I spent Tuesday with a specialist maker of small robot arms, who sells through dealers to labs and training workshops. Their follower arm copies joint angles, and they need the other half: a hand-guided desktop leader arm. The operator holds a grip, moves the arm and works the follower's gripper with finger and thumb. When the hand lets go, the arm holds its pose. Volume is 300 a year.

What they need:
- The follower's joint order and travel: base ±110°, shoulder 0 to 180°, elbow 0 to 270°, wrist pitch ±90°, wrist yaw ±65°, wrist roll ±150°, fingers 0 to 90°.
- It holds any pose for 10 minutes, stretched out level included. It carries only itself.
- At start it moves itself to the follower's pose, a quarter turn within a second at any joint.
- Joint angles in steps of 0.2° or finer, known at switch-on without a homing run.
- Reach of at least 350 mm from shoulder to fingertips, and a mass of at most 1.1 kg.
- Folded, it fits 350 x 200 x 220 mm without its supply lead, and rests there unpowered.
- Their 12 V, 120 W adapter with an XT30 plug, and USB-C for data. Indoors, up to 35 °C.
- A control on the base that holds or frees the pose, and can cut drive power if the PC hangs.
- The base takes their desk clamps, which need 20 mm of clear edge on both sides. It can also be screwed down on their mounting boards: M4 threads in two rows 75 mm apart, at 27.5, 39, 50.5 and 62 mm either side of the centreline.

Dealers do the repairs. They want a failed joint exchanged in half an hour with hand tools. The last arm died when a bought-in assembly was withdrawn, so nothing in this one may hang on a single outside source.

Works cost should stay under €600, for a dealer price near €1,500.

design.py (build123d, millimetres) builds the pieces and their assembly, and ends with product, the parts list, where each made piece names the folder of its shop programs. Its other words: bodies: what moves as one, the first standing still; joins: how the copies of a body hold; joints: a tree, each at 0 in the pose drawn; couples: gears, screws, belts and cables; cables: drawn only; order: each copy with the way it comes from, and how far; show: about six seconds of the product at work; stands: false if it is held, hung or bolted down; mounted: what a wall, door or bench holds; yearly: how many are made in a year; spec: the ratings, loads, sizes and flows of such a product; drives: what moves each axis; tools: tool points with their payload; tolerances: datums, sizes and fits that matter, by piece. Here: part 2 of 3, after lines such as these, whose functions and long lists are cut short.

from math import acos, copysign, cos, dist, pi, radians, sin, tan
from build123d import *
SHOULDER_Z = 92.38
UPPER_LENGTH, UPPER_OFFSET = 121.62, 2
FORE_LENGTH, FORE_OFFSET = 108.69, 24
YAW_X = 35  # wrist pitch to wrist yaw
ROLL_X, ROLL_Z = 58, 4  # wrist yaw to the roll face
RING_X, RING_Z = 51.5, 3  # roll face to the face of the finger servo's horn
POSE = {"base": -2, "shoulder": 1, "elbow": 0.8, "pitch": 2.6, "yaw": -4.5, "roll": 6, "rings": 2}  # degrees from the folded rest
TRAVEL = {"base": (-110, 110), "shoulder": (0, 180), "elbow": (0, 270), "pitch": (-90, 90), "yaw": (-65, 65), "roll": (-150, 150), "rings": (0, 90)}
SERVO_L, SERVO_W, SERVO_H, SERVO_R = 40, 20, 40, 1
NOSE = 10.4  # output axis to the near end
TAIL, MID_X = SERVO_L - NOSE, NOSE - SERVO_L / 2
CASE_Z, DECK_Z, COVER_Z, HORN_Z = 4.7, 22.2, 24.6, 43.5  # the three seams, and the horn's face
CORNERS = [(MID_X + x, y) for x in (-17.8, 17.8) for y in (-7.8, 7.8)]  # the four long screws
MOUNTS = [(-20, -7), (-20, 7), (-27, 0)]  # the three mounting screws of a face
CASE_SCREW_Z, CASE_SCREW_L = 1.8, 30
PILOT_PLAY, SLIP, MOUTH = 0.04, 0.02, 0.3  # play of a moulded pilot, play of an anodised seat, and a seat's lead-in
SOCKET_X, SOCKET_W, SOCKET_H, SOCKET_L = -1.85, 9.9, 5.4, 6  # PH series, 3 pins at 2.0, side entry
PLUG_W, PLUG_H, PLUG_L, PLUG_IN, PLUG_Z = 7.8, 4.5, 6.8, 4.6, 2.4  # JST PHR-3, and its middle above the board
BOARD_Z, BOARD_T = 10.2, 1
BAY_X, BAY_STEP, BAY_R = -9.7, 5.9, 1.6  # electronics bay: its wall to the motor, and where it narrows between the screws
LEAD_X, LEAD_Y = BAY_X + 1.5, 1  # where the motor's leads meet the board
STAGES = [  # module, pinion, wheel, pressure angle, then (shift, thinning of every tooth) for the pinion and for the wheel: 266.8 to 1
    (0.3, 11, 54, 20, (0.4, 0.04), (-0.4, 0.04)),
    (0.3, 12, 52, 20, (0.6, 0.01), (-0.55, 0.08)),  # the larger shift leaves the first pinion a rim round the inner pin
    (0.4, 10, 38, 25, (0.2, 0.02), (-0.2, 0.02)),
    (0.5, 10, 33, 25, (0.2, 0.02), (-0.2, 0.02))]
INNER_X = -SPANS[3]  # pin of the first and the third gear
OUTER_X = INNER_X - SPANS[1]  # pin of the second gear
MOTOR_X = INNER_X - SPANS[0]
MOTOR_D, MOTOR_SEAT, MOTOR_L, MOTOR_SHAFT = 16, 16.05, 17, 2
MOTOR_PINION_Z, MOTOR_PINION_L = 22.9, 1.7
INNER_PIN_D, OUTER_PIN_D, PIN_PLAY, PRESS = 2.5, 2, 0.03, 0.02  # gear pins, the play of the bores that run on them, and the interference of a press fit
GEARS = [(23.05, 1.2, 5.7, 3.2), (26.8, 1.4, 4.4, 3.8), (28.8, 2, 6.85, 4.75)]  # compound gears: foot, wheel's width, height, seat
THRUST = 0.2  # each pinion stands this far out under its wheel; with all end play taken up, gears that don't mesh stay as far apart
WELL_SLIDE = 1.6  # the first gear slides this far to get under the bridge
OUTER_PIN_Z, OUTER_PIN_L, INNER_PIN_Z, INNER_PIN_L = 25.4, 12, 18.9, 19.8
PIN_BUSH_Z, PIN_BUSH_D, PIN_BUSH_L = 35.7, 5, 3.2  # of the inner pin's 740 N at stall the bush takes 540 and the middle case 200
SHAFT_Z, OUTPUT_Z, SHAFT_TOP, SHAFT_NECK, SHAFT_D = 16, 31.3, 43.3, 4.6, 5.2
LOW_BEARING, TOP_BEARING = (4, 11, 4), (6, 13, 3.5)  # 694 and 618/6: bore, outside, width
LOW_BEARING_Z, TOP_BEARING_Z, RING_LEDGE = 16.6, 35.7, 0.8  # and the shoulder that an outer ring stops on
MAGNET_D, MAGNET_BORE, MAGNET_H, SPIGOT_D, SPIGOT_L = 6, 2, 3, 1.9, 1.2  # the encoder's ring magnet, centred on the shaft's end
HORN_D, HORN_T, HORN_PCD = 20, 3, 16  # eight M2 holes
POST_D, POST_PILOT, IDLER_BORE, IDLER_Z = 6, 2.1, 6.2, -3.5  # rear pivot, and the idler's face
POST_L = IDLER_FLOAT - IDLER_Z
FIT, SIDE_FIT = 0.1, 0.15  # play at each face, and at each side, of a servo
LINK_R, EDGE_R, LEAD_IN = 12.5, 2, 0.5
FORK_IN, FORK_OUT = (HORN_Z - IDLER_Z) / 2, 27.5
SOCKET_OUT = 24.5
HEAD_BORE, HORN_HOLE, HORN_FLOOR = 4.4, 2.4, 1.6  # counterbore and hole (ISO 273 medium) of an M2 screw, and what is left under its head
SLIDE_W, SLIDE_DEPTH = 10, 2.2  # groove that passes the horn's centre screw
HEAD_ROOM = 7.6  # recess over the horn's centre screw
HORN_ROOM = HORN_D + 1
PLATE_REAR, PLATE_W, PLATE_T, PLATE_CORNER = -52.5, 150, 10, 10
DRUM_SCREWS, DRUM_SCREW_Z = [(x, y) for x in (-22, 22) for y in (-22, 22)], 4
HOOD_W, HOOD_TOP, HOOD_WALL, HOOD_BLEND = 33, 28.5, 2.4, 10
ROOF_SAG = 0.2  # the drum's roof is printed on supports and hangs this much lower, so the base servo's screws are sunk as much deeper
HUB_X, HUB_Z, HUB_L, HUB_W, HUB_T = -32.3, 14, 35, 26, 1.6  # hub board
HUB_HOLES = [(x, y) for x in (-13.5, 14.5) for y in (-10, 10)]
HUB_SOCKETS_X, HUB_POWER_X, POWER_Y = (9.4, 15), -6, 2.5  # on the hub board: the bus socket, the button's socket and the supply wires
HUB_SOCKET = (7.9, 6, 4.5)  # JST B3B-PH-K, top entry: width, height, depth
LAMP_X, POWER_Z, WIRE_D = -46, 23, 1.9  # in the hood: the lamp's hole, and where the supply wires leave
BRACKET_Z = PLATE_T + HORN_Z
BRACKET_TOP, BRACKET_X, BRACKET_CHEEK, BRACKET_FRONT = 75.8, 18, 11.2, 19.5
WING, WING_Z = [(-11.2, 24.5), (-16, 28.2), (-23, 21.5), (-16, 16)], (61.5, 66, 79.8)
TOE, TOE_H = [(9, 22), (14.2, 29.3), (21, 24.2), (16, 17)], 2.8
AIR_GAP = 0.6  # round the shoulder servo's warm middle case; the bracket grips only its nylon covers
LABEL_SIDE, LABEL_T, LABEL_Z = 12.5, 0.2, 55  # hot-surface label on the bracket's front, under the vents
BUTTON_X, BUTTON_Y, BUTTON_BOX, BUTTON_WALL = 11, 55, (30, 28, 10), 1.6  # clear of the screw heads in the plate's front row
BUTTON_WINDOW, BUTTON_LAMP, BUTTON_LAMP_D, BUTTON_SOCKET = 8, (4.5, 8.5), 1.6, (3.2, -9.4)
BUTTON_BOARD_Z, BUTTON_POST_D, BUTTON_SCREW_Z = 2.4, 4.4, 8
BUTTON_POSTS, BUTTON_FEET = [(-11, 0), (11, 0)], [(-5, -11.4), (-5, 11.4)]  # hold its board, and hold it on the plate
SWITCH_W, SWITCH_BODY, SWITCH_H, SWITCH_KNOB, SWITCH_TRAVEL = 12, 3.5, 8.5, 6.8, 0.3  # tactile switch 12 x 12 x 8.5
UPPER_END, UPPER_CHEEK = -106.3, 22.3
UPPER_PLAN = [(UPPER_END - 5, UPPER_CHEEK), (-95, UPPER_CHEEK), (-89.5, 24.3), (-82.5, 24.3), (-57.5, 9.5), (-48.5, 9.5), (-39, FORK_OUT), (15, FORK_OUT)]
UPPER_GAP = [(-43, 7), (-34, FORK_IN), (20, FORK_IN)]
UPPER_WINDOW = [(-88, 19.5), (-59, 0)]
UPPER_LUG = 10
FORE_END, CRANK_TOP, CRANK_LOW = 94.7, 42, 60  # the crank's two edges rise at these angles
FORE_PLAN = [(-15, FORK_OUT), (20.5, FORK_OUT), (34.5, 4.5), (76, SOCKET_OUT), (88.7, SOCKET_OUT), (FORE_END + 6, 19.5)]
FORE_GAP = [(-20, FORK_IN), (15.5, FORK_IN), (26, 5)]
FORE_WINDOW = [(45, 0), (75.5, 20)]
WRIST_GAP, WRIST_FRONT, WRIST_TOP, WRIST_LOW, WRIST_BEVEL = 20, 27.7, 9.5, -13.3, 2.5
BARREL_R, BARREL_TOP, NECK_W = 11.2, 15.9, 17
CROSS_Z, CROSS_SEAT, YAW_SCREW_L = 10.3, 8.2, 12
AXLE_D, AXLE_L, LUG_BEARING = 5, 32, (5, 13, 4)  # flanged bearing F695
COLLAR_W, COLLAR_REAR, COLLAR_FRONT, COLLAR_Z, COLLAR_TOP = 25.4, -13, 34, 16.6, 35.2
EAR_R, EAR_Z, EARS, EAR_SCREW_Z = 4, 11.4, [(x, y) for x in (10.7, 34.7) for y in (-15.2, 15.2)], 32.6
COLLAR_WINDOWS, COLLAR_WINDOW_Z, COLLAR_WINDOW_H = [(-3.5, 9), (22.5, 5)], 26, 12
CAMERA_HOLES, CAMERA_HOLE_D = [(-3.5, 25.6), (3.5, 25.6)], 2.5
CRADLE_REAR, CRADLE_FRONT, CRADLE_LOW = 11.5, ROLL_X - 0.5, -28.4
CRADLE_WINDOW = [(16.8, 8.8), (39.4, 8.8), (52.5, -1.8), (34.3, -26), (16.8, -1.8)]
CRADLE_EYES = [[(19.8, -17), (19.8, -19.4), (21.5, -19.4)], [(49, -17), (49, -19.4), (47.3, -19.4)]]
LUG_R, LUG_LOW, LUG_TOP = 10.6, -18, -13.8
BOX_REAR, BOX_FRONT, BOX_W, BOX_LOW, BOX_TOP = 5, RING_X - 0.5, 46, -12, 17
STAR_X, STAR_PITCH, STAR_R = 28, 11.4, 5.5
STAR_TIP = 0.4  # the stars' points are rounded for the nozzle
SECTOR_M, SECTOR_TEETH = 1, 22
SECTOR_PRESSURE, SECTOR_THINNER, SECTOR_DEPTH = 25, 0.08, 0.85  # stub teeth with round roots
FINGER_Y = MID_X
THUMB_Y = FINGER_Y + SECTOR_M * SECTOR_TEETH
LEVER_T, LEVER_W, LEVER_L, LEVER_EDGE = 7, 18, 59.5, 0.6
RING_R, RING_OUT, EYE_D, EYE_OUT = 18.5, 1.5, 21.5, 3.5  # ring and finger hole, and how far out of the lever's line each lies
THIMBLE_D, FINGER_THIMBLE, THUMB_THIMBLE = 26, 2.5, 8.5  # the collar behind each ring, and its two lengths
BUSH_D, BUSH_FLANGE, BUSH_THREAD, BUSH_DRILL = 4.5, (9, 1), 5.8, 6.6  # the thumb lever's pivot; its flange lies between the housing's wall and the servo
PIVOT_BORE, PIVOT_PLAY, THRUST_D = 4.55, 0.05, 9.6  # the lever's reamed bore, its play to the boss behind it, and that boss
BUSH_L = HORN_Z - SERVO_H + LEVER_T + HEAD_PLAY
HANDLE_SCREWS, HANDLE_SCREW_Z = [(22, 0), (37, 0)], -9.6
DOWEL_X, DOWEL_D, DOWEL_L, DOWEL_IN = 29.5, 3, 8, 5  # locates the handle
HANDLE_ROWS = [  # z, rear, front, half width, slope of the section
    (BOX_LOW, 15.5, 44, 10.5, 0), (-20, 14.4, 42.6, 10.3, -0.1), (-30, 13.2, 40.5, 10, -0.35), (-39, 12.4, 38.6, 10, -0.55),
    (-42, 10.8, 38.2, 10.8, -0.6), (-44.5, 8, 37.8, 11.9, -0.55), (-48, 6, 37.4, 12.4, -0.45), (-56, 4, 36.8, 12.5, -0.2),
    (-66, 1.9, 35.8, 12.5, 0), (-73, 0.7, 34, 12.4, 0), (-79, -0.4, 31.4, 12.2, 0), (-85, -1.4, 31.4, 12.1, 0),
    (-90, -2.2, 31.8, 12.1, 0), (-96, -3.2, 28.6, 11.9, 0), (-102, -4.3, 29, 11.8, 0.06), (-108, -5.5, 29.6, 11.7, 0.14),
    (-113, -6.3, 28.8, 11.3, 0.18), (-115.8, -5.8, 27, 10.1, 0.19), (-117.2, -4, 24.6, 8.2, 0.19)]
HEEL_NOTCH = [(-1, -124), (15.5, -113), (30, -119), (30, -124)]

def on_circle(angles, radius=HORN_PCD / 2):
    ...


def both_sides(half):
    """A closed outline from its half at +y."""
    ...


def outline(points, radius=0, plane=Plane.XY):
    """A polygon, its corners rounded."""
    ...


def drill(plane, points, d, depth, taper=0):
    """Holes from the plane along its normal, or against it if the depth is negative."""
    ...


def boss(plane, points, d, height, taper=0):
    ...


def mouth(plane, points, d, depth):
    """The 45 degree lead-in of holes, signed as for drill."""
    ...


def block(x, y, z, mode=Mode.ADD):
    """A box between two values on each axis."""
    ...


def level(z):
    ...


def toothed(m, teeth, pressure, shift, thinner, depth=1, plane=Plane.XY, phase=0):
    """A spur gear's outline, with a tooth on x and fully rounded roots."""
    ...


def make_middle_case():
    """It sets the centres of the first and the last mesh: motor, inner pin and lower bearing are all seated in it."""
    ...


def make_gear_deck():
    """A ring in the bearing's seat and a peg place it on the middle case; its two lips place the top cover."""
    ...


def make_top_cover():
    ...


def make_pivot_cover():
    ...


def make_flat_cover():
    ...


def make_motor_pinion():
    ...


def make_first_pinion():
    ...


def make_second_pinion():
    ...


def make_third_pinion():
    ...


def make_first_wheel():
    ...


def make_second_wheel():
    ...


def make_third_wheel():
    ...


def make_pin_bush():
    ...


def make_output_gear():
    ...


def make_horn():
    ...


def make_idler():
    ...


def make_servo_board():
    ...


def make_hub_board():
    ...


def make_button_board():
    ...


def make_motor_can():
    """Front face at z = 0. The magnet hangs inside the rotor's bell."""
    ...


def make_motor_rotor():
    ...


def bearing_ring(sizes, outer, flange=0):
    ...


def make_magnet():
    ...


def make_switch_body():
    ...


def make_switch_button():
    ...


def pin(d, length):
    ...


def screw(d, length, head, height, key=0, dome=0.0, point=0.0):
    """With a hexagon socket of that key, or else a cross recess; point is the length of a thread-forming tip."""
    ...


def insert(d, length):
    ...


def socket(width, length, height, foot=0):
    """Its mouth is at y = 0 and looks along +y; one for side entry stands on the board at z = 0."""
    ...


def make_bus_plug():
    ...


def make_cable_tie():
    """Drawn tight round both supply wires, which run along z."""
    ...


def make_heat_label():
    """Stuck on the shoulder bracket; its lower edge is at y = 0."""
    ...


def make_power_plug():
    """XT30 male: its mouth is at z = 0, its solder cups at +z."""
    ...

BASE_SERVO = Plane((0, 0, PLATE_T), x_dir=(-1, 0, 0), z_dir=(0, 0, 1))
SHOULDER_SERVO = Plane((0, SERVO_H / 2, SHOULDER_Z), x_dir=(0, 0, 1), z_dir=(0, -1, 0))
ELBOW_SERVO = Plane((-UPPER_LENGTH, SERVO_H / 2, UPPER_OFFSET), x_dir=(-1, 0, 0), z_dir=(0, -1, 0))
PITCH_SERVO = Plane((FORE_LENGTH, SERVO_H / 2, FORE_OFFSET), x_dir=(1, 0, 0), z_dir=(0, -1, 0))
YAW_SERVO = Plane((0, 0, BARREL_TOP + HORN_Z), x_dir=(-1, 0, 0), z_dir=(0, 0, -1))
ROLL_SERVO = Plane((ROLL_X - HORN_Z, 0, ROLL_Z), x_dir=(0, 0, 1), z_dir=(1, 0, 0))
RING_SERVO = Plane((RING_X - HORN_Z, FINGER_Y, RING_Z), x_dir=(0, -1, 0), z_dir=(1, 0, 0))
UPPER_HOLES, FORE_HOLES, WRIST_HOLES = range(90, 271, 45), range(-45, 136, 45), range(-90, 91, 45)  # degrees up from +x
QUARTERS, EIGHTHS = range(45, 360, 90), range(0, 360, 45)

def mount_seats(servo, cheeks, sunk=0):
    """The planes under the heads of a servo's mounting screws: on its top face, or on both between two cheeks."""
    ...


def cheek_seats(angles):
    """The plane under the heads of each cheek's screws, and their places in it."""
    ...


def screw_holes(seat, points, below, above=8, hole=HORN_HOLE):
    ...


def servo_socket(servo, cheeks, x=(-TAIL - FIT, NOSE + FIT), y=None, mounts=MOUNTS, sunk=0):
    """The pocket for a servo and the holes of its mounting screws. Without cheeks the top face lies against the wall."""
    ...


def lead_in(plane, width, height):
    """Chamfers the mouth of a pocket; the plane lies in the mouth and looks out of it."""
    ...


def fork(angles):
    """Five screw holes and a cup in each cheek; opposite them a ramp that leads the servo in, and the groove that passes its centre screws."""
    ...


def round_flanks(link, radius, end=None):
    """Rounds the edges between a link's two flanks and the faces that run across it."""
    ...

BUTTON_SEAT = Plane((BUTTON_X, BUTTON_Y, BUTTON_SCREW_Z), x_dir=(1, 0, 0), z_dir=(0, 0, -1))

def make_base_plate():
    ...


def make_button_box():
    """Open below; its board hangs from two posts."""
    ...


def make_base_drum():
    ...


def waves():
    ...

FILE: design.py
def make_shoulder_bracket():
    root, ledge, top = WING_Z
    with BuildPart() as bracket:
        for side in (-1, 1):  # wings, on which the folded upper arm rests
            extrude(outline([(x, side * y) for x, y in WING], 0.8, level(root)), top - root, dir=(0, 0, 1))
        with BuildSketch(level(root)) as foot:
            Rectangle(2 * BRACKET_X - 6, 2 * SOCKET_OUT - 4)
        with BuildSketch(level(ledge)) as knee:
            Rectangle(2 * BRACKET_X + 11, 2 * SOCKET_OUT + 8)
        with BuildSketch(level(top)) as head:
            Rectangle(2 * BRACKET_X + 11, 2 * SOCKET_OUT + 8)
        loft([s.sketch.face() for s in (foot, knee, head)], ruled=True, mode=Mode.INTERSECT)
        half = [(-BRACKET_X, BRACKET_FRONT), (-BRACKET_CHEEK, SOCKET_OUT), (BRACKET_CHEEK, SOCKET_OUT), (BRACKET_X, BRACKET_FRONT)]
        extrude(outline(both_sides(half), 1.5, level(BRACKET_Z)), BRACKET_TOP - BRACKET_Z, dir=(0, 0, 1))
        for side in (-1, 1):  # toes, which meet the drum's stop
            extrude(outline([(x, side * y) for x, y in TOE], 0.8, level(BRACKET_Z)), TOE_H, dir=(0, 0, 1))
        extrude(waves(), BRACKET_X, dir=(-1, 0, 0), mode=Mode.SUBTRACT)
        servo_socket(SHOULDER_SERVO, cheeks=True)
        with Locations(SHOULDER_SERVO):
            block((-TAIL - FIT - AIR_GAP, 0), (-SERVO_W / 2 - SIDE_FIT - AIR_GAP, SERVO_W / 2 + SIDE_FIT + AIR_GAP), (CASE_Z, DECK_Z), Mode.SUBTRACT)
        lead_in(level(BRACKET_TOP), SERVO_W + 2 * SIDE_FIT, SERVO_H + 2 * FIT)
        screw_holes(level(BRACKET_Z + HORN_FLOOR), on_circle(EIGHTHS), HORN_FLOOR, BRACKET_TOP - BRACKET_Z)
        drill(level(BRACKET_Z), [(0, 0)], HEAD_ROOM, SLIDE_DEPTH)
    return bracket.part


def make_upper_arm():
    with BuildPart() as arm:
        with BuildSketch(Plane.XZ) as side:
            Circle(LINK_R)
            with Locations((UPPER_END / 2, 0)):
                Rectangle(-UPPER_END, 2 * LINK_R)
            Rectangle(UPPER_LUG, LINK_R, align=Align.MIN)  # the folded wrist rests on this corner
            fillet([v for v in side.vertices() if abs(v.X - UPPER_LUG) < 0.01], 2.2)
        extrude(amount=FORK_OUT + 1, both=True)
        extrude(outline(both_sides(UPPER_PLAN), 2.4), LINK_R + 1, both=True, mode=Mode.INTERSECT)
        round_flanks(arm, EDGE_R, UPPER_END)
        extrude(outline(both_sides(UPPER_GAP), 3), LINK_R + 1, both=True, mode=Mode.SUBTRACT)
        extrude(outline(both_sides(UPPER_WINDOW), 4), LINK_R + 1, both=True, mode=Mode.SUBTRACT)
        servo_socket(ELBOW_SERVO, cheeks=True, y=(-SERVO_W, SERVO_W / 2 + SIDE_FIT))
        lead_in(Plane((UPPER_END, 0, UPPER_OFFSET + SERVO_W / 2), x_dir=(0, 1, 0), z_dir=(-1, 0, 0)), SERVO_H + 2 * FIT, 2 * SERVO_W + 2 * SIDE_FIT)
        fork(UPPER_HOLES)
    return arm.part


def make_forearm():
    top, low = FORE_OFFSET + LINK_R, FORE_OFFSET - LINK_R
    (back, belly) = on_circle([90 + CRANK_TOP, CRANK_LOW - 90], LINK_R)
    knee = (back[0] + (top - back[1]) / tan(radians(CRANK_TOP)), top)
    throat = (belly[0] + (low - belly[1]) / tan(radians(CRANK_LOW)), low)
    with BuildPart() as arm:
        with BuildSketch(Plane.XZ) as side:
            with BuildLine():
                Polyline(belly, throat, (FORE_END, low), (FORE_END, top), knee, back)
                ThreePointArc(back, on_circle([225], LINK_R)[0], belly)
            make_face()
            fillet([v for v in side.vertices() if LINK_R < v.X < FORE_END - 1], 5)
        extrude(amount=FORK_OUT + 1, both=True)
        with BuildSketch() as plan:
            add(outline(both_sides(FORE_PLAN)))
            fillet([v for v in plan.vertices() if 0 < v.X < FORE_END], 6)
        extrude(amount=top + 1, both=True, mode=Mode.INTERSECT)
        round_flanks(arm, EDGE_R, FORE_END)
        extrude(outline(both_sides(FORE_GAP), 3), top + 1, both=True, mode=Mode.SUBTRACT)
        block((0, 2 * LINK_R), (-FORK_IN, FORK_IN), (-LINK_R, low), Mode.SUBTRACT)  # clears the upper arm when folded
        extrude(outline(both_sides(FORE_WINDOW), 4), top + 1, both=True, mode=Mode.SUBTRACT)
        servo_socket(PITCH_SERVO, cheeks=True)
        lead_in(Plane((FORE_END, 0, FORE_OFFSET), x_dir=(0, 1, 0), z_dir=(1, 0, 0)), SERVO_H + 2 * FIT, SERVO_W + 2 * SIDE_FIT)
        fork(FORE_HOLES)
    return arm.part


YAW_SEAT = Plane((YAW_X, 0, BARREL_TOP + HORN_T - YAW_SCREW_L), x_dir=(1, 0, 0), z_dir=(0, 0, -1))
CROSS_PLANE = Plane((YAW_X, -CROSS_SEAT, CROSS_Z), x_dir=(1, 0, 0), z_dir=(0, -1, 0))


def make_wrist_link():
    with BuildPart() as link:
        with BuildSketch(Plane.XZ) as side:
            with BuildLine():
                Polyline((0, -LINK_R), (7, -LINK_R), (13, WRIST_LOW), (WRIST_FRONT + 5, WRIST_LOW), (WRIST_FRONT + 5, WRIST_TOP), (16.5, WRIST_TOP), (9, LINK_R), (0, LINK_R))
                ThreePointArc((0, LINK_R), (-LINK_R, 0), (0, -LINK_R))
            make_face()
            fillet([v for v in side.vertices() if 1 < v.X < WRIST_GAP], 14)
        extrude(amount=FORK_OUT + 1, both=True)
        plan = [(-2 * LINK_R, FORK_OUT), (WRIST_FRONT - WRIST_BEVEL, FORK_OUT), (WRIST_FRONT, FORK_OUT - WRIST_BEVEL)]
        extrude(outline(both_sides(plan), 2), BARREL_TOP, both=True, mode=Mode.INTERSECT)
        fillet([e for e in link.edges() if abs(e.center().Y) > FORK_OUT - 0.01 and not e.is_closed and abs(e.tangent_at(0.5).Z) < 0.99], 1.6)
        extrude(outline(both_sides([(-2 * LINK_R, FORK_IN), (WRIST_GAP, FORK_IN)]), 2), BARREL_TOP, both=True, mode=Mode.SUBTRACT)
        boss(level(WRIST_LOW), [(YAW_X, 0)], 2 * BARREL_R, BARREL_TOP - WRIST_LOW)
        with BuildSketch(Plane.XZ):  # neck from the fork's bridge up to the barrel's top
            Polygon((WRIST_GAP, 0), (YAW_X, 0), (YAW_X, BARREL_TOP), (WRIST_GAP + 2, BARREL_TOP), (WRIST_GAP, WRIST_TOP), align=None)
        extrude(amount=NECK_W / 2, both=True)
        screw_holes(YAW_SEAT, on_circle(QUARTERS), YAW_SCREW_L, BARREL_TOP - WRIST_LOW)
        drill(level(BARREL_TOP), [(YAW_X, 0)], HEAD_ROOM, -SLIDE_DEPTH)
        drill(level(WRIST_LOW), [(YAW_X, 0)], AXLE_D + 0.1, BARREL_TOP - WRIST_LOW)
        drill(CROSS_PLANE, [(0, 0)], 6.3, BARREL_R)
        drill(CROSS_PLANE, [(0, 0)], 4, -CROSS_SEAT)
        fork(WRIST_HOLES)
    return link.part


def eared(rear, front, z):
    """The outline of holder and cradle at their joint, with four ears for the screws."""
    with BuildSketch(level(z)) as sketch:
        with Locations(((rear + front) / 2, 0)):
            Rectangle(front - rear, COLLAR_W)
        with Locations(*EARS):
            Circle(EAR_R)
        fillet([v for v in sketch.vertices() if rear + 1 < v.X < front - 1 and abs(abs(v.Y) - COLLAR_W / 2) < 0.01], 6)
        if front < EARS[-1][0] + EAR_R:
            fillet([v for v in sketch.vertices() if abs(v.X - front) < 0.01], 3)
    return sketch.sketch


def make_yaw_holder():
    with BuildPart() as holder:
        extrude(eared(COLLAR_REAR, COLLAR_FRONT, COLLAR_Z), COLLAR_TOP - COLLAR_Z)
        servo_socket(YAW_SERVO, cheeks=False)
        lead_in(Plane((-MID_X, 0, COLLAR_TOP)), SERVO_L + 2 * FIT, SERVO_W + 2 * SIDE_FIT)
        drill(level(COLLAR_Z), [(0, 0)], HORN_ROOM, BARREL_TOP + HORN_Z - SERVO_H - COLLAR_Z)
        with BuildSketch(Plane.XZ):
            for x, width in COLLAR_WINDOWS:
                with Locations((x, COLLAR_WINDOW_Z)):
                    RectangleRounded(width, COLLAR_WINDOW_H, 2.3)
        extrude(amount=COLLAR_W, both=True, mode=Mode.SUBTRACT)
        drill(Plane.YZ.offset(COLLAR_FRONT), CAMERA_HOLES, CAMERA_HOLE_D, TAIL - COLLAR_FRONT)  # for a camera mast
        drill(level(EAR_SCREW_Z), EARS, 2.9, COLLAR_Z - EAR_SCREW_Z)
        drill(level(EAR_SCREW_Z), EARS, 5.1, COLLAR_TOP - EAR_SCREW_Z)
    return holder.part


def cradle_windows():
    with BuildSketch(Plane.XZ) as sketch:
        add(outline(CRADLE_WINDOW, 4.5))
        for eye in CRADLE_EYES:
            add(offset(outline(eye), 3, mode=Mode.PRIVATE))
    return sketch.sketch


def make_roll_cradle():
    front = ROLL_SERVO.offset(SERVO_H)
    with BuildPart() as cradle:
        with BuildSketch(Plane.XZ) as side:
            with Locations((CRADLE_REAR, CRADLE_LOW)):
                Rectangle(CRADLE_FRONT - CRADLE_REAR, COLLAR_Z - CRADLE_LOW, align=Align.MIN)
            fillet(side.vertices().group_by(Axis.Y)[0].sort_by(Axis.X)[-1], 4)
        extrude(amount=COLLAR_W / 2, both=True)
        fillet([e for e in cradle.edges() if abs(e.center().Y) > 1 and CRADLE_REAR + 1 < e.center().X and e.center().Z < COLLAR_Z - 1], 2.4)
        with BuildSketch(level(EAR_Z)):
            add(eared(0, CRADLE_FRONT - 5, 0))
            with Locations((EARS[0][0] - EAR_R, 0)):
                Rectangle(SERVO_L, SERVO_L, align=(Align.MAX, Align.CENTER), mode=Mode.SUBTRACT)
            with Locations((CRADLE_REAR, 0)):
                Rectangle(SERVO_L, 2 * BARREL_R, align=(Align.MAX, Align.CENTER), mode=Mode.SUBTRACT)
        extrude(amount=COLLAR_Z - EAR_Z)
        with BuildSketch(level(LUG_LOW)):  # lug that carries the wrist link from below
            Circle(LUG_R)
            Rectangle(CRADLE_REAR, 2 * LUG_R, align=(Align.MIN, Align.CENTER))
            Circle(LUG_BEARING[1] / 2 - PRESS, mode=Mode.SUBTRACT)
        extrude(amount=LUG_TOP - LUG_LOW)
        mouth(level(LUG_LOW), [(0, 0)], LUG_BEARING[1] - 2 * PRESS, MOUTH)
        servo_socket(ROLL_SERVO, cheeks=False, x=(-TAIL - FIT, 2 * NOSE))
        lead_in(Plane((ROLL_X - HORN_Z + SERVO_H / 2 - FIT, 0, COLLAR_Z)), SERVO_H + 2 * FIT, SERVO_W + 2 * SIDE_FIT)
        with BuildSketch(front):
            SlotCenterPoint((NOSE, 0), (0, 0), SERVO_W + 2 * SIDE_FIT + 0.4)
        extrude(amount=HORN_Z - SERVO_H, mode=Mode.SUBTRACT)
        extrude(cradle_windows(), COLLAR_W, both=True, mode=Mode.SUBTRACT)
        drill(level(COLLAR_Z), EARS, 3.5, EAR_Z - COLLAR_Z)
    return cradle.part


ROLL_SEAT = Plane.YZ.offset(HORN_FLOOR)
PIVOT_PLANE = Plane((RING_X, THUMB_Y, RING_Z), x_dir=(0, 1, 0), z_dir=(1, 0, 0))  # the thumb lever's rear face
BUSH_PLANE = PIVOT_PLANE.offset(SERVO_H - HORN_Z)
RING_MOUNTS = MOUNTS[:2]  # the pivot's flange lies over the third


def make_grip_housing():
    star = [on_circle([90 + 36 * k], STAR_R * (0.38 if k % 2 else 1))[0] for k in range(10)]
    with BuildPart() as housing:
        extrude(outline(both_sides([(BOX_REAR, BOX_W / 2), (BOX_FRONT, BOX_W / 2)]), 2.5, level(BOX_LOW)), BOX_TOP - BOX_LOW, dir=(0, 0, 1))
        fillet(housing.edges().group_by(Axis.Z)[0] + housing.edges().group_by(Axis.Z)[-1], 0.8)
        boss(Plane.YZ, [(0, 0)], HORN_ROOM + 1, BOX_REAR)
        boss(PIVOT_PLANE.offset(-PIVOT_PLAY), [(0, 0)], THRUST_D, BOX_FRONT + PIVOT_PLAY - RING_X)
        servo_socket(RING_SERVO, cheeks=False, y=(-SERVO_W, SERVO_W / 2 + SIDE_FIT), mounts=RING_MOUNTS)
        lead_in(Plane((RING_X - HORN_Z + SERVO_H / 2 - FIT, 0, BOX_TOP)), SERVO_H + 2 * FIT, SERVO_L + 2 * FIT)
        with Locations(RING_SERVO):
            block((-HORN_ROOM / 2, NOSE + FIT), (-SERVO_W, HORN_ROOM / 2), (SERVO_H, HORN_Z), Mode.SUBTRACT)  # the horn's slot
            block((-POST_D / 2, POST_D / 2), (-SERVO_W, POST_D / 2), (-1.4, 0), Mode.SUBTRACT)
        screw_holes(ROLL_SEAT, on_circle(QUARTERS), HORN_FLOOR, 16)
        drill(ROLL_SEAT, on_circle(QUARTERS), 3.2, RING_X)  # way for the driver
        drill(Plane.YZ, [(0, 0)], HEAD_ROOM, SLIDE_DEPTH)
        drill(BUSH_PLANE, [(0, 0)], BUSH_D - 2 * PRESS, HORN_Z - SERVO_H)
        drill(BUSH_PLANE, [(0, 0)], BUSH_FLANGE[0] + 2 * FIT, BUSH_FLANGE[1])
        for k in (-1, 0, 1):
            extrude(outline(star, STAR_TIP, Plane((STAR_X + k * STAR_PITCH, -BOX_W / 2, RING_Z), x_dir=(1, 0, 0), z_dir=(0, -1, 0))), 4, dir=(0, 1, 0), mode=Mode.SUBTRACT)
        drill(level(HANDLE_SCREW_Z), HANDLE_SCREWS, 3.4, BOX_LOW - HANDLE_SCREW_Z)
        drill(level(HANDLE_SCREW_Z), HANDLE_SCREWS, 6.3, 4)
        drill(level(BOX_LOW), [(DOWEL_X, 0)], DOWEL_D + FIT, DOWEL_L - DOWEL_IN + 0.2)
    return housing.part


def handle_section(z, rear, front, half, slope):
    """A full oval, leaning by its slope."""
    points = []
    for k in range(20):
        u, v = cos(pi * k / 10), sin(pi * k / 10)
        reach = (abs(u) ** 2.4 + abs(v) ** 2.4) ** (-1 / 2.4)
        x = (front - rear) / 2 * u * reach
        points.append(((front + rear) / 2 + x, half * v * reach, z + slope * x))
    return Face(Wire([Edge.make_spline(points, periodic=True, parameters=list(range(21)))]))


def evened(rows, count):
    """Rows at even steps on a smooth curve through the given ones."""
    gaps = [dist(a[:4], b[:4]) for a, b in zip(rows, rows[1:])]
    rates = [[(v - u) / gap for u, v in zip(a, b)] for a, b, gap in zip(rows, rows[1:], gaps)]
    slopes = [rates[0], *([2 * p * q / (p + q) if p * q > 0 else 0 for p, q in zip(a, b)] for a, b in zip(rates, rates[1:])), rates[-1]]
    for step in range(count):
        along, k = step * sum(gaps) / (count - 1), 0
        while k < len(gaps) - 1 and along > gaps[k]:
            along, k = along - gaps[k], k + 1
        t = along / gaps[k]
        yield [(1 - t) ** 2 * ((1 + 2 * t) * a + t * gaps[k] * p) + t * t * ((3 - 2 * t) * b + (t - 1) * gaps[k] * q)
               for a, b, p, q in zip(rows[k], rows[k + 1], slopes[k], slopes[k + 1])]


def make_handle():
    with BuildPart() as handle:
        loft([handle_section(*row) for row in evened(HANDLE_ROWS, 44)])
        extrude(outline(HEEL_NOTCH, 1.5, Plane.XZ), SERVO_W, both=True, mode=Mode.SUBTRACT)
        drill(level(BOX_LOW), [(DOWEL_X, 0)], DOWEL_D + FIT, -DOWEL_IN)
        drill(level(BOX_LOW), HANDLE_SCREWS, 4, -8)
    return handle.part


def lever(out, phase, thimble):
    """A gear sector and a ring on a bar that hangs along -y; out is the way to its own side of the grip."""
    with BuildPart(mode=Mode.PRIVATE) as part:
        with BuildSketch() as bar:
            Rectangle(LEVER_W, LEVER_L, align=(Align.CENTER, Align.MAX))
            with Locations((out * RING_OUT, -LEVER_L)):
                Circle(RING_R)
            with Locations((-out * LEVER_W, -LEVER_L)):
                Rectangle(LEVER_W, 3 * RING_R, mode=Mode.SUBTRACT)
            fillet([v for v in bar.vertices() if v.Y < -LEVER_L / 2 and abs(abs(v.X) - LEVER_W / 2) < 0.01 and (v.Y < -LEVER_L or out * v.X > 0)], 6)
        extrude(amount=LEVER_T)
        chamfer([e for e in part.edges().filter_by(Plane.XY) if e.center().Y < -1], LEVER_EDGE)
        with BuildSketch():
            add(toothed(SECTOR_M, SECTOR_TEETH, SECTOR_PRESSURE, 0, SECTOR_THINNER, SECTOR_DEPTH, phase=phase))
            with Locations((0, -pi * SECTOR_M * (0.5 + phase))):
                Rectangle(3 * LEVER_W, LEVER_W, align=(Align.CENTER, Align.MAX), mode=Mode.SUBTRACT)
        extrude(amount=LEVER_T)
        boss(level(1), [(out * (EYE_OUT + 1), -LEVER_L)], THIMBLE_D, -thimble - 1, -3)
        drill(level(-thimble), [(out * EYE_OUT, -LEVER_L)], EYE_D, thimble + LEVER_T)
        chamfer([e for e in part.edges().filter_by(GeomType.CIRCLE) if abs(e.radius - EYE_D / 2) < 0.01], 0.5)
    return part.part


def make_finger_lever():
    with BuildPart() as part:
        add(lever(-1, 0, FINGER_THIMBLE))
        drill(level(0), [(0, 0)], SLIDE_W, LEVER_T)
        drill(level(0), on_circle(EIGHTHS), HORN_HOLE, LEVER_T)
    return part.part


def make_thumb_lever():
    with BuildPart() as part:
        add(lever(1, 0.5, THUMB_THIMBLE))
        drill(level(0), [(0, 0)], PIVOT_BORE, LEVER_T)
    return part.part

def make_pivot_bush():
    """Pressed through the housing's wall from inside, and tapped for the screw that keeps the thumb lever on."""
    with BuildPart() as bush:
        boss(level(0), [(0, 0)], BUSH_D, BUSH_L)
        chamfer(bush.faces().sort_by(Axis.Z)[-1].edges(), MOUTH)
        boss(level(0), [(0, 0)], *BUSH_FLANGE)
        drill(level(BUSH_L), [(0, 0)], 3, -BUSH_THREAD)
        drill(level(BUSH_L), [(0, 0)], 2.5, -BUSH_DRILL)
    return bush.part


# ---- The arm in its pose

SHOULDER = Rot(0, 0, POSE["base"])
UPPER = SHOULDER * Pos(0, 0, SHOULDER_Z) * Rot(0, POSE["shoulder"], 0)
FORE = UPPER * Pos(-UPPER_LENGTH, 0, UPPER_OFFSET) * Rot(0, -POSE["elbow"], 0)
WRIST = FORE * Pos(FORE_LENGTH, 0, FORE_OFFSET) * Rot(0, POSE["pitch"], 0)
HEAD = WRIST * Pos(YAW_X, 0, 0) * Rot(0, 0, POSE["yaw"])
GRIP = HEAD * Pos(ROLL_X, 0, ROLL_Z) * Rot(POSE["roll"], 0, 0)
FINGER = GRIP * Location(Plane((RING_X, FINGER_Y, RING_Z), x_dir=(0, 1, 0), z_dir=(1, 0, 0))) * Rot(0, 0, -POSE["rings"])
THUMB = GRIP * Location(PIVOT_PLANE) * Rot(0, 0, POSE["rings"])

AXES = [  # joint, the body it stands on and the one it moves, its servo's place, and the way the output turns about the servo's z
    ("base", "base", "shoulder", Location(BASE_SERVO), 1),
    ("shoulder", "shoulder", "upper arm", SHOULDER * Location(SHOULDER_SERVO), -1),
    ("elbow", "upper arm", "forearm", UPPER * Location(ELBOW_SERVO), 1),
    ("pitch", "forearm", "wrist", FORE * Location(PITCH_SERVO), -1),
    ("yaw", "wrist", "head", HEAD * Location(YAW_SERVO), 1),
    ("roll", "head", "grip", HEAD * Location(ROLL_SERVO), 1),
    ("rings", "grip", "finger", GRIP * Location(RING_SERVO), -1)]
SERVOS = [axis[3] for axis in AXES]
OUTPUTS = [servo * Rot(0, 0, way * POSE[joint]) for joint, _, _, servo, way in AXES]
GEAR_X = [INNER_X, OUTER_X, INNER_X]


def gear_places(joint, servo, way):
    """Motor pinion and the three compound gears, each turned into mesh with the wheel that it drives."""
    angle, places = way * POSE[joint], []
    feet = [(MOTOR_X, MOTOR_PINION_Z), *((x, gear[0]) for x, gear in zip(GEAR_X, GEARS))]
    for (_, pinion, wheel, *_), (x, z), wheel_x in reversed(list(zip(STAGES, feet, [*GEAR_X, 0]))):
        toward = 180 if x < wheel_x else 0
        angle = (toward + 180 + 180 / pinion - (angle - toward) * wheel / pinion) % 360
        places.insert(0, servo * Pos(x, 0, z) * Rot(0, 0, angle))
    return places


def at_points(frame, seat, points):
    return [frame * Location(seat) * Pos(x, y) for x, y in points]


TRAINS = [gear_places(joint, servo, way) for joint, _, _, servo, way in AXES]
SOCKET_PLACES = [Location(Plane((SOCKET_X, side * (SERVO_W / 2 - FIT), BOARD_Z), x_dir=(-side, 0, 0), z_dir=(0, 0, -1))) for side in (-1, 1)]
HUB, BUTTON = Pos(HUB_X, 0, HUB_Z), Pos(BUTTON_X, BUTTON_Y, PLATE_T)
BUTTON_BOARD = BUTTON * Pos(0, 0, BUTTON_BOARD_Z)
SWITCH = BUTTON_BOARD * Pos(0, 0, HUB_T)
UPRIGHT = Pos(0, 0, HUB_T + HUB_SOCKET[1]) * Rot(90, 0, 0) * Pos(0, 0, -PLUG_Z)  # a top-entry socket on its board
UPRIGHT_SOCKETS = [*(HUB * Pos(x, 0) * Rot(0, 0, -90) * UPRIGHT for x in HUB_SOCKETS_X), BUTTON_BOARD * Pos(*BUTTON_SOCKET) * UPRIGHT]
SOCKETS = [servo * place for servo in SERVOS for place in SOCKET_PLACES]
BUS_PLUGS = [*SOCKETS[:-1], UPRIGHT_SOCKETS[0]]  # the last servo's lower socket stays empty
PLUGS = {f"{piece}-{n}": place for piece, places in (("Bus plug", BUS_PLUGS), ("Button plug", UPRIGHT_SOCKETS[1:])) for n, place in enumerate(places, 1)}
MOUNT_SCREWS = [[place for seat in mount_seats(Plane.XY, 1 <= k <= 3, 0 if k else ROOF_SAG) for place in at_points(servo, seat, MOUNTS if k < 6 else RING_MOUNTS)]
                for k, servo in enumerate(SERVOS)]
HORN_SCREWS = [at_points(SHOULDER, level(BRACKET_Z + HORN_FLOOR), on_circle(EIGHTHS)),
               *([place for seat, points in cheek_seats(angles) for place in at_points(frame, seat, points)]
                 for frame, angles in ((UPPER, UPPER_HOLES), (FORE, FORE_HOLES), (WRIST, WRIST_HOLES))),
               at_points(GRIP, ROLL_SEAT, on_circle(QUARTERS))]
POWER_PLUG = Location(Plane((-152, -17, 5.1), x_dir=(0, 0, 1), z_dir=(1, 0, 0)))
LUG_BEARING_PLACE = HEAD * Pos(0, 0, LUG_LOW - 1)

if __name__ == "__main__":
    middle_case, gear_deck, top_cover = make_middle_case(), make_gear_deck(), make_top_cover()
    pivot_cover, flat_cover, servo_board = make_pivot_cover(), make_flat_cover(), make_servo_board()
    motor_can, motor_rotor, motor_pinion = make_motor_can(), make_motor_rotor(), make_motor_pinion()
    pinions = [make_first_pinion(), make_second_pinion(), make_third_pinion()]
    wheels = [make_first_wheel(), make_second_wheel(), make_third_wheel()]
    output, horn, idler = make_output_gear(), make_horn(), make_idler()
    low_rings, top_rings = ([bearing_ring(sizes, outer) for outer in (True, False)] for sizes in (LOW_BEARING, TOP_BEARING))
    inner_pin, outer_pin, magnet = pin(INNER_PIN_D, INNER_PIN_L), pin(OUTER_PIN_D, OUTER_PIN_L), make_magnet()
    bus_socket, bus_plug, pin_bush = socket(SOCKET_W, SOCKET_L, SOCKET_H), make_bus_plug(), make_pin_bush()
    upright_socket = socket(*HUB_SOCKET, foot=PLUG_Z - HUB_SOCKET[2] / 2)
    case_screw, tapping_screw = (screw(2, length, 3.8, 1.66, dome=0.7, point=1.6) for length in (CASE_SCREW_L, 6))
    centre_screw, idler_screw = screw(3, 6, 6.9, 1.65, key=2, dome=1.3), screw(2.6, 5, 6.9, 1.65, dome=1.3, point=1)
    horn_screw, lever_screw, yaw_screw = screw(2, 4.5, 4, 1.6, dome=0.8), screw(2, 10, 3.8, 2, key=1.5), screw(2, YAW_SCREW_L, 3.8, 2, key=1.5)
    ear_screw, drum_screw, handle_screw = screw(2.5, 20, 4.5, 2.5, key=2), screw(3, 10, 5.5, 3, key=2.5), screw(3, 8, 5.7, 1.65, key=2, dome=1.3)
    small_insert, long_insert, short_insert = insert(2.5, 4), insert(3, 5.5), insert(3, 3)
    assembly = Compound(children=[
        Pos() * make_base_plate(),  # Base plate-1
        Pos() * make_base_drum(),  # Base drum-1
        SHOULDER * make_shoulder_bracket(),  # Shoulder bracket-1
        SHOULDER * Location(Plane.YZ.offset(BRACKET_X)) * Pos(0, LABEL_Z) * make_heat_label(),  # Heat label-1
        UPPER * make_upper_arm(),  # Upper arm-1
        FORE * make_forearm(),  # Forearm-1
        WRIST * make_wrist_link(),  # Wrist link-1
        HEAD * make_yaw_holder(),  # Yaw holder-1
        HEAD * make_roll_cradle(),  # Roll cradle-1
        GRIP * make_grip_housing(),  # Grip housing-1
        GRIP * make_handle(),  # Handle-1
        FINGER * make_finger_lever(),  # Finger lever-1
        THUMB * make_thumb_lever(),  # Thumb lever-1
        GRIP * Location(BUSH_PLANE) * make_pivot_bush(),  # Pivot bush-1
        HUB * make_hub_board(),  # Hub board-1
        BUTTON * make_button_box(),  # Button box-1
        BUTTON_BOARD * make_button_board(),  # Button board-1
        SWITCH * make_switch_body(),  # Switch body-1
        SWITCH * make_switch_button(),  # Switch button-1
        POWER_PLUG * make_power_plug(),  # Power plug-1
        Location(Plane((PLATE_REAR + HOOD_WALL, 0, POWER_Z), x_dir=(0, 1, 0), z_dir=(1, 0, 0))) * make_cable_tie(),  # Cable tie-1
        *[servo * middle_case for servo in SERVOS],  # Middle case
        *[servo * gear_deck for servo in SERVOS],  # Gear deck
        *[servo * top_cover for servo in SERVOS],  # Top cover
        *[servo * pivot_cover for servo in SERVOS[:4]],  # Pivot cover
        *[servo * flat_cover for servo in SERVOS[4:]],  # Flat cover
        *[servo * Pos(0, 0, BOARD_Z) * servo_board for servo in SERVOS],  # Servo board
        *[servo * Pos(MOTOR_X, 0, DECK_Z) * motor_can for servo in SERVOS],  # Motor can
        *[servo * Pos(MOTOR_X, 0, DECK_Z) * motor_rotor for servo in SERVOS],  # Motor rotor
        *[train[0] * motor_pinion for train in TRAINS],  # Motor pinion
        *[train[1] * pinions[0] for train in TRAINS],  # First pinion
        *[train[2] * pinions[1] for train in TRAINS],  # Second pinion
        *[train[3] * pinions[2] for train in TRAINS],  # Third pinion
        *[train[1] * Pos(0, 0, THRUST) * wheels[0] for train in TRAINS],  # First wheel
        *[train[2] * Pos(0, 0, THRUST) * wheels[1] for train in TRAINS],  # Second wheel
        *[train[3] * Pos(0, 0, THRUST) * wheels[2] for train in TRAINS],  # Third wheel
        *[servo * Pos(INNER_X, 0, INNER_PIN_Z) * inner_pin for servo in SERVOS],  # Inner pin
        *[servo * Pos(INNER_X, 0, PIN_BUSH_Z) * pin_bush for servo in SERVOS],  # Pin bush
        *[servo * Pos(OUTER_X, 0, OUTER_PIN_Z) * outer_pin for servo in SERVOS],  # Outer pin
        *[place * output for place in OUTPUTS],  # Output gear
        *[place * Pos(0, 0, SHAFT_Z - MAGNET_H) * magnet for place in OUTPUTS],  # Magnet
        *[servo * Pos(0, 0, LOW_BEARING_Z) * low_rings[0] for servo in SERVOS],  # Lower outer ring
        *[servo * Pos(0, 0, LOW_BEARING_Z) * low_rings[1] for servo in SERVOS],  # Lower inner ring
        *[servo * Pos(0, 0, TOP_BEARING_Z) * top_rings[0] for servo in SERVOS],  # Upper outer ring
        *[servo * Pos(0, 0, TOP_BEARING_Z) * top_rings[1] for servo in SERVOS],  # Upper inner ring
        *[servo * Pos(x, y, CASE_SCREW_Z) * Rot(180, 0, 0) * case_screw for servo in SERVOS for x, y in CORNERS],  # Case screw
        *[place * Pos(0, 0, HORN_Z - HORN_T) * horn for place in OUTPUTS],  # Horn
        *[place * Pos(0, 0, HORN_Z) * centre_screw for place in OUTPUTS],  # Centre screw
        *[place * Pos(0, 0, IDLER_Z) * idler for place in OUTPUTS[1:4]],  # Idler
        *[servo * Pos(0, 0, -POST_L) * Rot(180, 0, 0) * idler_screw for servo in SERVOS[1:4]],  # Idler screw
        *[place * bus_socket for place in SOCKETS],  # Bus socket
        *[place * upright_socket for place in UPRIGHT_SOCKETS[:2]],  # Hub socket
        UPRIGHT_SOCKETS[2] * upright_socket,  # Button socket-1
        *[place * bus_plug for place in BUS_PLUGS],  # Bus plug
        *[place * bus_plug for place in UPRIGHT_SOCKETS[1:]],  # Button plug
        *[place * tapping_screw for places in MOUNT_SCREWS for place in places],  # Mount screw
        *[HUB * Pos(x, y, HUB_T) * tapping_screw for x, y in HUB_HOLES],  # Board screw
        *[BUTTON_BOARD * Pos(x, y) * Rot(180, 0, 0) * tapping_screw for x, y in BUTTON_POSTS],  # Board screw
        *[place * tapping_screw for place in at_points(Location(), BUTTON_SEAT, BUTTON_FEET)],  # Box screw
        *[place * horn_screw for places in HORN_SCREWS for place in places],  # Horn screw
        *[place * yaw_screw for place in at_points(WRIST, YAW_SEAT, on_circle(QUARTERS))],  # Yaw screw
        *[place * lever_screw for place in at_points(FINGER, level(LEVER_T), on_circle(EIGHTHS))],  # Lever screw
        *[Pos(x, y, PLATE_T) * Rot(180, 0, 0) * long_insert for x, y in DRUM_SCREWS],  # Long insert
        *[GRIP * Pos(x, y, BOX_LOW) * long_insert for x, y in HANDLE_SCREWS],  # Long insert
        *[Pos(x, y, DRUM_SCREW_Z) * Rot(180, 0, 0) * drum_screw for x, y in DRUM_SCREWS],  # Drum screw
        *[GRIP * Pos(x, y, HANDLE_SCREW_Z) * handle_screw for x, y in HANDLE_SCREWS],  # Handle screw
        *[HEAD * Pos(x, y, COLLAR_Z) * small_insert for x, y in EARS],  # Ear insert
        *[HEAD * Pos(x, y, EAR_SCREW_Z) * ear_screw for x, y in EARS],  # Ear screw
        WRIST * Location(CROSS_PLANE) * short_insert,  # Short insert-1
        WRIST * Location(CROSS_PLANE.offset(AXLE_D / 2 + 6 - CROSS_SEAT)) * screw(3, 6, 5.7, 1.65, key=2, dome=1.3),  # Cross screw-1
        GRIP * Location(BUSH_PLANE.offset(BUSH_L)) * screw(3, 5, 5.6, 2.4, dome=1.2),  # Pivot screw-1
        GRIP * Pos(DOWEL_X, 0, BOX_LOW - DOWEL_IN) * pin(DOWEL_D, DOWEL_L),  # Handle dowel-1
        WRIST * Pos(YAW_X, 0, LUG_LOW - 1) * pin(AXLE_D, AXLE_L),  # Yaw axle-1
        LUG_BEARING_PLACE * bearing_ring(LUG_BEARING, True, flange=1),  # Lug outer ring-1
        LUG_BEARING_PLACE * bearing_ring(LUG_BEARING, False),  # Lug inner ring-1
    ])


# ---- The product

def point(frame, *xyz):
    return [round(v, 3) for v in (frame * Pos(*xyz)).position]


def way(frame, *xyz):
    return [round(v, 5) for v in ((frame * Pos(*xyz)).position - frame.position).normalized()]


def copies(piece, *numbers):
    return [f"{piece}-{n}" for n in numbers]


def batch(piece, groups, k):
    """The copies of a piece that belong to the k-th of its groups."""
    first = sum(map(len, groups[:k])) + 1
    return copies(piece, *range(first, first + len(groups[k])))


def put(names, frame, direction, travel):
    return {"put": [names] if isinstance(names, str) else names, "from": way(frame, *direction), "travel": travel}


def swing(names, frame, *moves):
    """A step of several straight moves, each (direction, length), from the piece's place outward."""
    return {"put": [names] if isinstance(names, str) else names, "path": [[round(v * length, 3) for v in way(frame, *direction)] for direction, length in moves]}


def group(name, *steps):
    return {"group": name, "steps": list(steps)}


def made(piece, material, finish):
    return {"folder": piece.lower().replace(" ", "_"), "material": material, "finish": finish}


def black(standard):
    return {"bought": standard, "finish": "blackened steel"}


def special_screw(name, d, pitch, length, grams=0.6):
    return {**black(name), "material": "steel", "grams": grams, "threads": [{"male": True, "d": d, "pitch": pitch, "from": [0, 0, 0], "to": [0, 0, -length]}]}


def ring(name, grams):
    return {"bought": name, "material": "bearing steel 100Cr6", "finish": "steel", "grams": grams}


WORLD, UP, DOWN, AHEAD, BACK = Location(), (0, 0, 1), (0, 0, -1), (1, 0, 0), (-1, 0, 0)
ORDINALS = ["First", "Second", "Third"]
MOTOR = "coreless DC motor 16 x 17, 12 V, 17400 rpm, 23 mN m and 3.5 A at stall"
RATED, STALL, SPEED = 0.9, 4.4, 380  # N m and degrees a second at each horn: the motor through 266.8 to 1, at 72 %
RING_RATED, RING_PEAK = 0.5, 1  # the ring servo's current is limited to these, which put 12 and 23 MPa on the printed teeth
# Heat: a case warms 20 K a watt. Driving at the rated torque takes 0.71 A and 2.2 W, 44 K; more is given for a second, then the current folds back to 0.8 A.
# In a hold the gears' friction helps: the level arm's 1.43 N m take 0.6 A and 1.5 W at the shoulder, 30 K, and can be held without end in a room of 40 C.
# Were there no friction, it would hold for 20 minutes from 25 C. At 75 C a servo lowers its link slowly under power, and then brakes by shorting its motor.
# Gears: greased, with 0.75 degrees of backlash at the horn. The output wheel's roots carry 155 MPa with the arm level and 475 at stall, its pinion's 190 and 580.
# The last mesh's flanks carry 1350 MPa at the rated torque and 1700 with the arm level; at 50 HRC they bear 1150 without end and 1840 at rest, so their life under power is finite.
# Bearings: at stall the 618/6 takes 460 N (static rating 440), and the arm's tilt puts 235 N on each of the base servo's two (the 694 is rated 345).
HORN_THREADS = [{"male": False, "d": 2, "pitch": 0.4, "from": [x, y, 0], "to": [x, y, HORN_T]} for x, y in on_circle(EIGHTHS)]
PRINTED = ["Base plate", "Base drum", "Shoulder bracket", "Upper arm", "Forearm", "Wrist link", "Yaw holder", "Roll cradle", "Grip housing", "Handle", "Finger lever", "Thumb lever", "Button box"]
GEARING = ["Motor pinion", *(f"{nth} {kind}" for nth in ORDINALS for kind in ("pinion", "wheel")), "Output gear"]

pieces = {
    **{piece: made(piece, "PETG", "white plastic") for piece in PRINTED},
    **{piece: made(piece, "PA6-GF30", "black plastic") for piece in ("Gear deck", "Top cover", "Pivot cover", "Flat cover")},
    **{piece: made(piece, "stainless steel 420", "steel") for piece in GEARING},
    **{piece: made(piece, "aluminium 6061-T6", "black anodised aluminium") for piece in ("Horn", "Idler")},
    **{piece: made(piece, "FR4", "green plastic") for piece in ("Servo board", "Hub board", "Button board")},
    "Middle case": made("Middle case", "aluminium 6061-T6", "#6a1fb5 anodised aluminium"),
    **{piece: made(piece, "brass C360", "brass") for piece in ("Pivot bush", "Pin bush")},
    "Motor can": {"bought": MOTOR, "material": "steel", "finish": "steel", "grams": 14},
    "Motor rotor": {"bought": MOTOR, "material": "copper", "finish": "copper", "grams": 3},
    "Lower outer ring": ring("ball bearing 694ZZ 4 x 11 x 4", 1.2), "Lower inner ring": ring("ball bearing 694ZZ 4 x 11 x 4", 0.5),
    "Upper outer ring": ring("ball bearing 618/6, open, 6 x 13 x 3.5", 1.3), "Upper inner ring": ring("ball bearing 618/6, open, 6 x 13 x 3.5", 0.6),
    "Lug outer ring": ring("flanged ball bearing F695ZZ 5 x 13 x 4", 2), "Lug inner ring": ring("flanged ball bearing F695ZZ 5 x 13 x 4", 0.7),
    "Inner pin": ring(f"hardened steel roller DIN 5402 {INNER_PIN_D} x {INNER_PIN_L}, 60 HRC", 0.76), "Outer pin": {"bought": f"ISO2338 {OUTER_PIN_D}x{OUTER_PIN_L}"},
    "Handle dowel": {"bought": f"ISO2338 {DOWEL_D}x{DOWEL_L}"}, "Yaw axle": {"bought": f"ISO2338 {AXLE_D}x{AXLE_L}"},
    "Magnet": {"bought": f"neodymium ring magnet {MAGNET_D} x {MAGNET_BORE} x {MAGNET_H}, N35SH, magnetised across", "material": "steel", "finish": "chrome", "grams": 0.57},
    "Bus socket": {"bought": "PH series socket, 3 pins, side entry, surface mount with short tails", "material": "PA6", "finish": "black plastic", "grams": 0.3},
    **{piece: {"bought": "JST B3B-PH-K socket, 3 pins, top entry", "material": "PA6", "finish": "white plastic", "grams": 0.3} for piece in ("Hub socket", "Button socket")},
    "Button plug": {"bought": "JST PHR-3 plug of the button's lead", "material": "PA6", "finish": "white plastic", "grams": 0.3},
    **{piece: {"bought": "tactile switch 12 x 12 x 8.5, through-hole, 2.6 N", "material": material, "finish": "black plastic", "grams": grams}
       for piece, material, grams in (("Switch body", "PA6", 0.85), ("Switch button", "acetal (POM)", 0.28))},
    "Cable tie": {"bought": "cable tie 2.5 wide, tied round the supply wires", "material": "PA6", "finish": "black plastic", "grams": 0.1},
    "Heat label": {"bought": f"hot-surface label, self-adhesive polyester, triangle with {LABEL_SIDE} mm sides", "material": "PETG", "finish": "#e6b012 plastic", "grams": 0.02},
    "Bus plug": {"bought": "JST PHR-3 plug of a sleeved bus lead", "material": "PA6", "finish": "black plastic", "grams": 0.3},
    "Power plug": {"bought": "XT30 plug, 15 A", "material": "PA6", "finish": "#e6b012 plastic", "grams": 1},
    "Case screw": black(f"TAPPING 2x{CASE_SCREW_L}"), "Mount screw": black("TAPPING 2x6"), "Board screw": black("TAPPING 2x6"), "Box screw": black("TAPPING 2x6"),
    "Centre screw": special_screw("flanged button head screw M3 x 6", 3, 0.5, 6), "Idler screw": special_screw("flanged thread-forming screw 2.6 x 5", 2.6, -0.9, 5),
    "Horn screw": special_screw("pan head screw M2 x 4.5, as sold for servo horns", 2, 0.4, 4.5, 0.2),
    "Yaw screw": black(f"ISO4762 M2x{YAW_SCREW_L}"), "Lever screw": black("ISO4762 M2x10"),
    "Drum screw": black("ISO4762 M3x10"), "Handle screw": black("ISO7380 M3x8"), "Ear screw": black("ISO4762 M2.5x20"),
    "Cross screw": black("ISO7380 M3x6"), "Pivot screw": black("ISO7045 M3x5"),
    "Long insert": {"bought": "INSERT M3x5.5"}, "Short insert": {"bought": "INSERT M3x3"}, "Ear insert": {"bought": "INSERT M2.5x4"},
}
for piece in ("Horn", "Idler"):
    pieces[piece]["threads"] = HORN_THREADS

bodies = {
    "base": ["Base plate-1"],
    "shoulder": ["Shoulder bracket-1", "Heat label-1", *batch("Horn screw", HORN_SCREWS, 0)],
    "upper arm": ["Upper arm-1", "Idler-1", *batch("Horn screw", HORN_SCREWS, 1)],
    "forearm": ["Forearm-1", "Idler-2", *batch("Horn screw", HORN_SCREWS, 2)],
    "wrist": ["Wrist link-1", "Idler-3", *batch("Horn screw", HORN_SCREWS, 3), *copies("Yaw screw", 1, 2, 3, 4), "Short insert-1", "Cross screw-1", "Yaw axle-1", "Lug inner ring-1"],
    "head": ["Yaw holder-1", "Roll cradle-1", "Lug outer ring-1", *copies("Ear insert", 1, 2, 3, 4), *copies("Ear screw", 1, 2, 3, 4)],
    "grip": ["Grip housing-1", "Handle-1", "Handle dowel-1", *batch("Horn screw", HORN_SCREWS, 4), *copies("Long insert", 5, 6),
             *copies("Handle screw", 1, 2), "Pivot bush-1", "Pivot screw-1"],
    "finger": ["Finger lever-1", *copies("Lever screw", *range(1, 9))],
    "thumb": ["Thumb lever-1"],
    "button": ["Switch button-1"],
}
# Each pressed bearing ring is also shut in by a shoulder or flange, and the pin bush by the third gear. Screws in metal threads take threadlocker.
joins = [
    *([name, "Base drum-1", "press"] for name in copies("Long insert", 1, 2, 3, 4)), *([name, "Handle-1", "press"] for name in copies("Long insert", 5, 6)),
    *([name, "Roll cradle-1", "press"] for name in copies("Ear insert", 1, 2, 3, 4)),
    ["Short insert-1", "Wrist link-1", "press"], ["Pivot bush-1", "Grip housing-1", "press"],
    ["Heat label-1", "Shoulder bracket-1", "glue"],
    ["Lug outer ring-1", "Roll cradle-1", "press"], ["Lug inner ring-1", "Yaw axle-1", "press"],
    *([name, "Hub board-1", "solder"] for name in copies("Hub socket", 1, 2)), *([name, "Button board-1", "solder"] for name in ("Button socket-1", "Switch body-1")),
    ["Bus plug-14", "Hub socket-1", "press"], ["Button plug-1", "Hub socket-2", "press"], ["Button plug-2", "Button socket-1", "press"],
]
UNFOLD = {joint: {"after": {"elbow": angle}} for joint, angle in (("base", 30), ("shoulder", 180), ("pitch", 150), ("yaw", 30))}  # the elbow lifts the grip clear first
joints, couples, drives, servo_steps, motor_leads = [], [], [], [], []

for k, (joint, on, moves, servo, turn) in enumerate(AXES):
    n = k + 1
    case_body, output_body = (moves, on) if joint == "yaw" else (on, moves)  # the yaw servo's case turns round its horn
    rear = f"Pivot cover-{n}" if k < 4 else f"Flat cover-{n - 4}"
    sockets, case_screws = copies("Bus socket", 2 * n - 1, 2 * n), copies("Case screw", *range(4 * n - 3, 4 * n + 1))
    plugs = copies("Bus plug", *(m for m in (2 * n - 1, 2 * n) if m < len(SOCKETS)))
    bodies[case_body] += [rear, *sockets, *plugs, *case_screws, *batch("Mount screw", MOUNT_SCREWS, k), *(copies("Idler screw", k) if 1 <= k <= 3 else [])]
    bodies[case_body] += [f"{piece}-{n}" for piece in ("Middle case", "Gear deck", "Top cover", "Servo board", "Motor can", "Inner pin", "Outer pin", "Pin bush", "Lower outer ring", "Upper outer ring")]
    bodies[output_body] += [f"{piece}-{n}" for piece in ("Output gear", "Magnet", "Lower inner ring", "Upper inner ring", "Horn", "Centre screw")]
    axis = way(servo, 0, 0, turn)
    joints.append({"name": joint, "type": "hinge", "on": on, "moves": moves, "at": point(servo, 0, 0, SERVO_H / 2 if 1 <= k <= 3 else HORN_Z),
                   "axis": [-v for v in axis] if joint == "yaw" else axis, "range": [round(end - POSE[joint], 1) for end in TRAVEL[joint]], **UNFOLD.get(joint, {})})
    shafts = [f"{joint} motor", *(f"{joint} {nth.lower()} gear" for nth in ORDINALS), joint]
    pinion_names = [f"{nth} pinion-{n}" for nth in ("Motor", *ORDINALS)]
    wheel_names = [*(f"{nth} wheel-{n}" for nth in ORDINALS), f"Output gear-{n}"]
    for stage in (3, 2, 1, 0):
        pair = [pinion_names[stage], wheel_names[stage - 1] if stage else f"Motor rotor-{n}"]
        bodies[shafts[stage]] = pair
        joins.append([*pair, "press"])
        joints.append({"name": shafts[stage], "type": "hinge", "on": case_body, "moves": shafts[stage], "at": point(TRAINS[k][stage], 0, 0, 1), "axis": axis})
        couples.append({"follows": shafts[stage], "drive": shafts[stage + 1], "ratio": -STAGES[stage][2] / STAGES[stage][1], "between": [pinion_names[stage], wheel_names[stage]]})
    rated, peak = (RING_RATED, RING_PEAK) if joint == "rings" else (RATED, STALL)
    drives.append({"joint": joint, "by": [f"Motor can-{n}", f"Motor rotor-{n}"], "rated": rated, "peak": peak, "speed": SPEED, "brake": False})
    joins += [[f"{a}-{n}", f"{b}-{n}", how] for a, b, how in (
        ("Motor can", "Middle case", "glue"), ("Magnet", "Output gear", "glue"), ("Lower inner ring", "Output gear", "press"),
        ("Upper outer ring", "Top cover", "press"), ("Pin bush", "Top cover", "press"))]
    joins += [[name, f"Servo board-{n}", "solder"] for name in sockets] + [[*pair, "press"] for pair in zip(plugs, sockets)]
    steps = [
        {"put": [f"Middle case-{n}"]},
        group(f"{joint} motor", {"put": [f"Motor can-{n}", f"Motor rotor-{n}"]}, put(pinion_names[0], servo, UP, 5)), put(f"@{joint} motor", servo, UP, 20),
        put([f"Lower outer ring-{n}", f"Lower inner ring-{n}"], servo, UP, 8), put(f"Gear deck-{n}", servo, UP, 8)]
    geared = [group(shafts[stage], {"put": [pinion_names[stage]]}, put(wheel_names[stage - 1], servo, DOWN, 4)) for stage in (1, 2, 3)]
    steps += [
        geared[0], swing(f"@{shafts[1]}", servo, (AHEAD, WELL_SLIDE - 0.1), (UP, 8)), put([f"Inner pin-{n}", f"Outer pin-{n}"], servo, UP, 14),
        geared[1], put(f"@{shafts[2]}", servo, UP, 12), geared[2], put(f"@{shafts[3]}", servo, UP, 12), put(wheel_names[3], servo, UP, 25),
        group(f"{joint} cover", {"put": [f"Top cover-{n}"]}, put(f"Pin bush-{n}", servo, DOWN, 16), put([f"Upper outer ring-{n}", f"Upper inner ring-{n}"], servo, DOWN, 16)),
        put(f"@{joint} cover", servo, UP, 20), put(f"Magnet-{n}", servo, DOWN, 14),
        group(f"{joint} board", {"put": [f"Servo board-{n}"]}, put(sockets, servo, DOWN, 5)), put(f"@{joint} board", servo, DOWN, 8),
        put(rear, servo, DOWN, 8), put(case_screws, servo, DOWN, 36), put(f"Horn-{n}", servo, UP, 6), put(f"Centre screw-{n}", servo, UP, 8)]
    if 1 <= k <= 3:
        steps += [put(f"Idler-{k}", servo, DOWN, 5), put(f"Idler screw-{k}", servo, DOWN, 7)]
    servo_steps.append(group(f"{joint} servo", *steps))
    for y, colour in ((-LEAD_Y, "red plastic"), (LEAD_Y, "black plastic")):
        motor_leads.append({"d": 0.9, "finish": colour, "through": [
            [case_body, point(servo, MOTOR_X + 3, y, DECK_Z - MOTOR_L), way(servo, 0.5, 0, -1)], [case_body, point(servo, BAY_X - 1.5, y, 3.6), way(servo, 1, 0, 0.3)],
            [case_body, point(servo, LEAD_X, y, BOARD_Z), way(servo, *UP)]]})

joints.append({"name": "thumb", "type": "hinge", "on": "grip", "moves": "thumb", "at": point(THUMB, 0, 0, LEVER_T / 2), "axis": way(THUMB, *UP)})
joints.append({"name": "button", "type": "slide", "on": "base", "moves": "button", "at": point(SWITCH, 0, 0, SWITCH_H), "axis": list(DOWN), "range": [0, SWITCH_TRAVEL]})
couples.append({"follows": "thumb", "drive": "rings", "ratio": 1, "between": ["Thumb lever-1", "Finger lever-1"]})


def mounted(k):
    """Steps that screw the k-th servo into its socket."""
    screws = batch("Mount screw", MOUNT_SCREWS, k)
    return [put(screws[:3], SERVOS[k], UP, 12)] + ([put(screws[3:], SERVOS[k], DOWN, 12)] if screws[3:] else [])
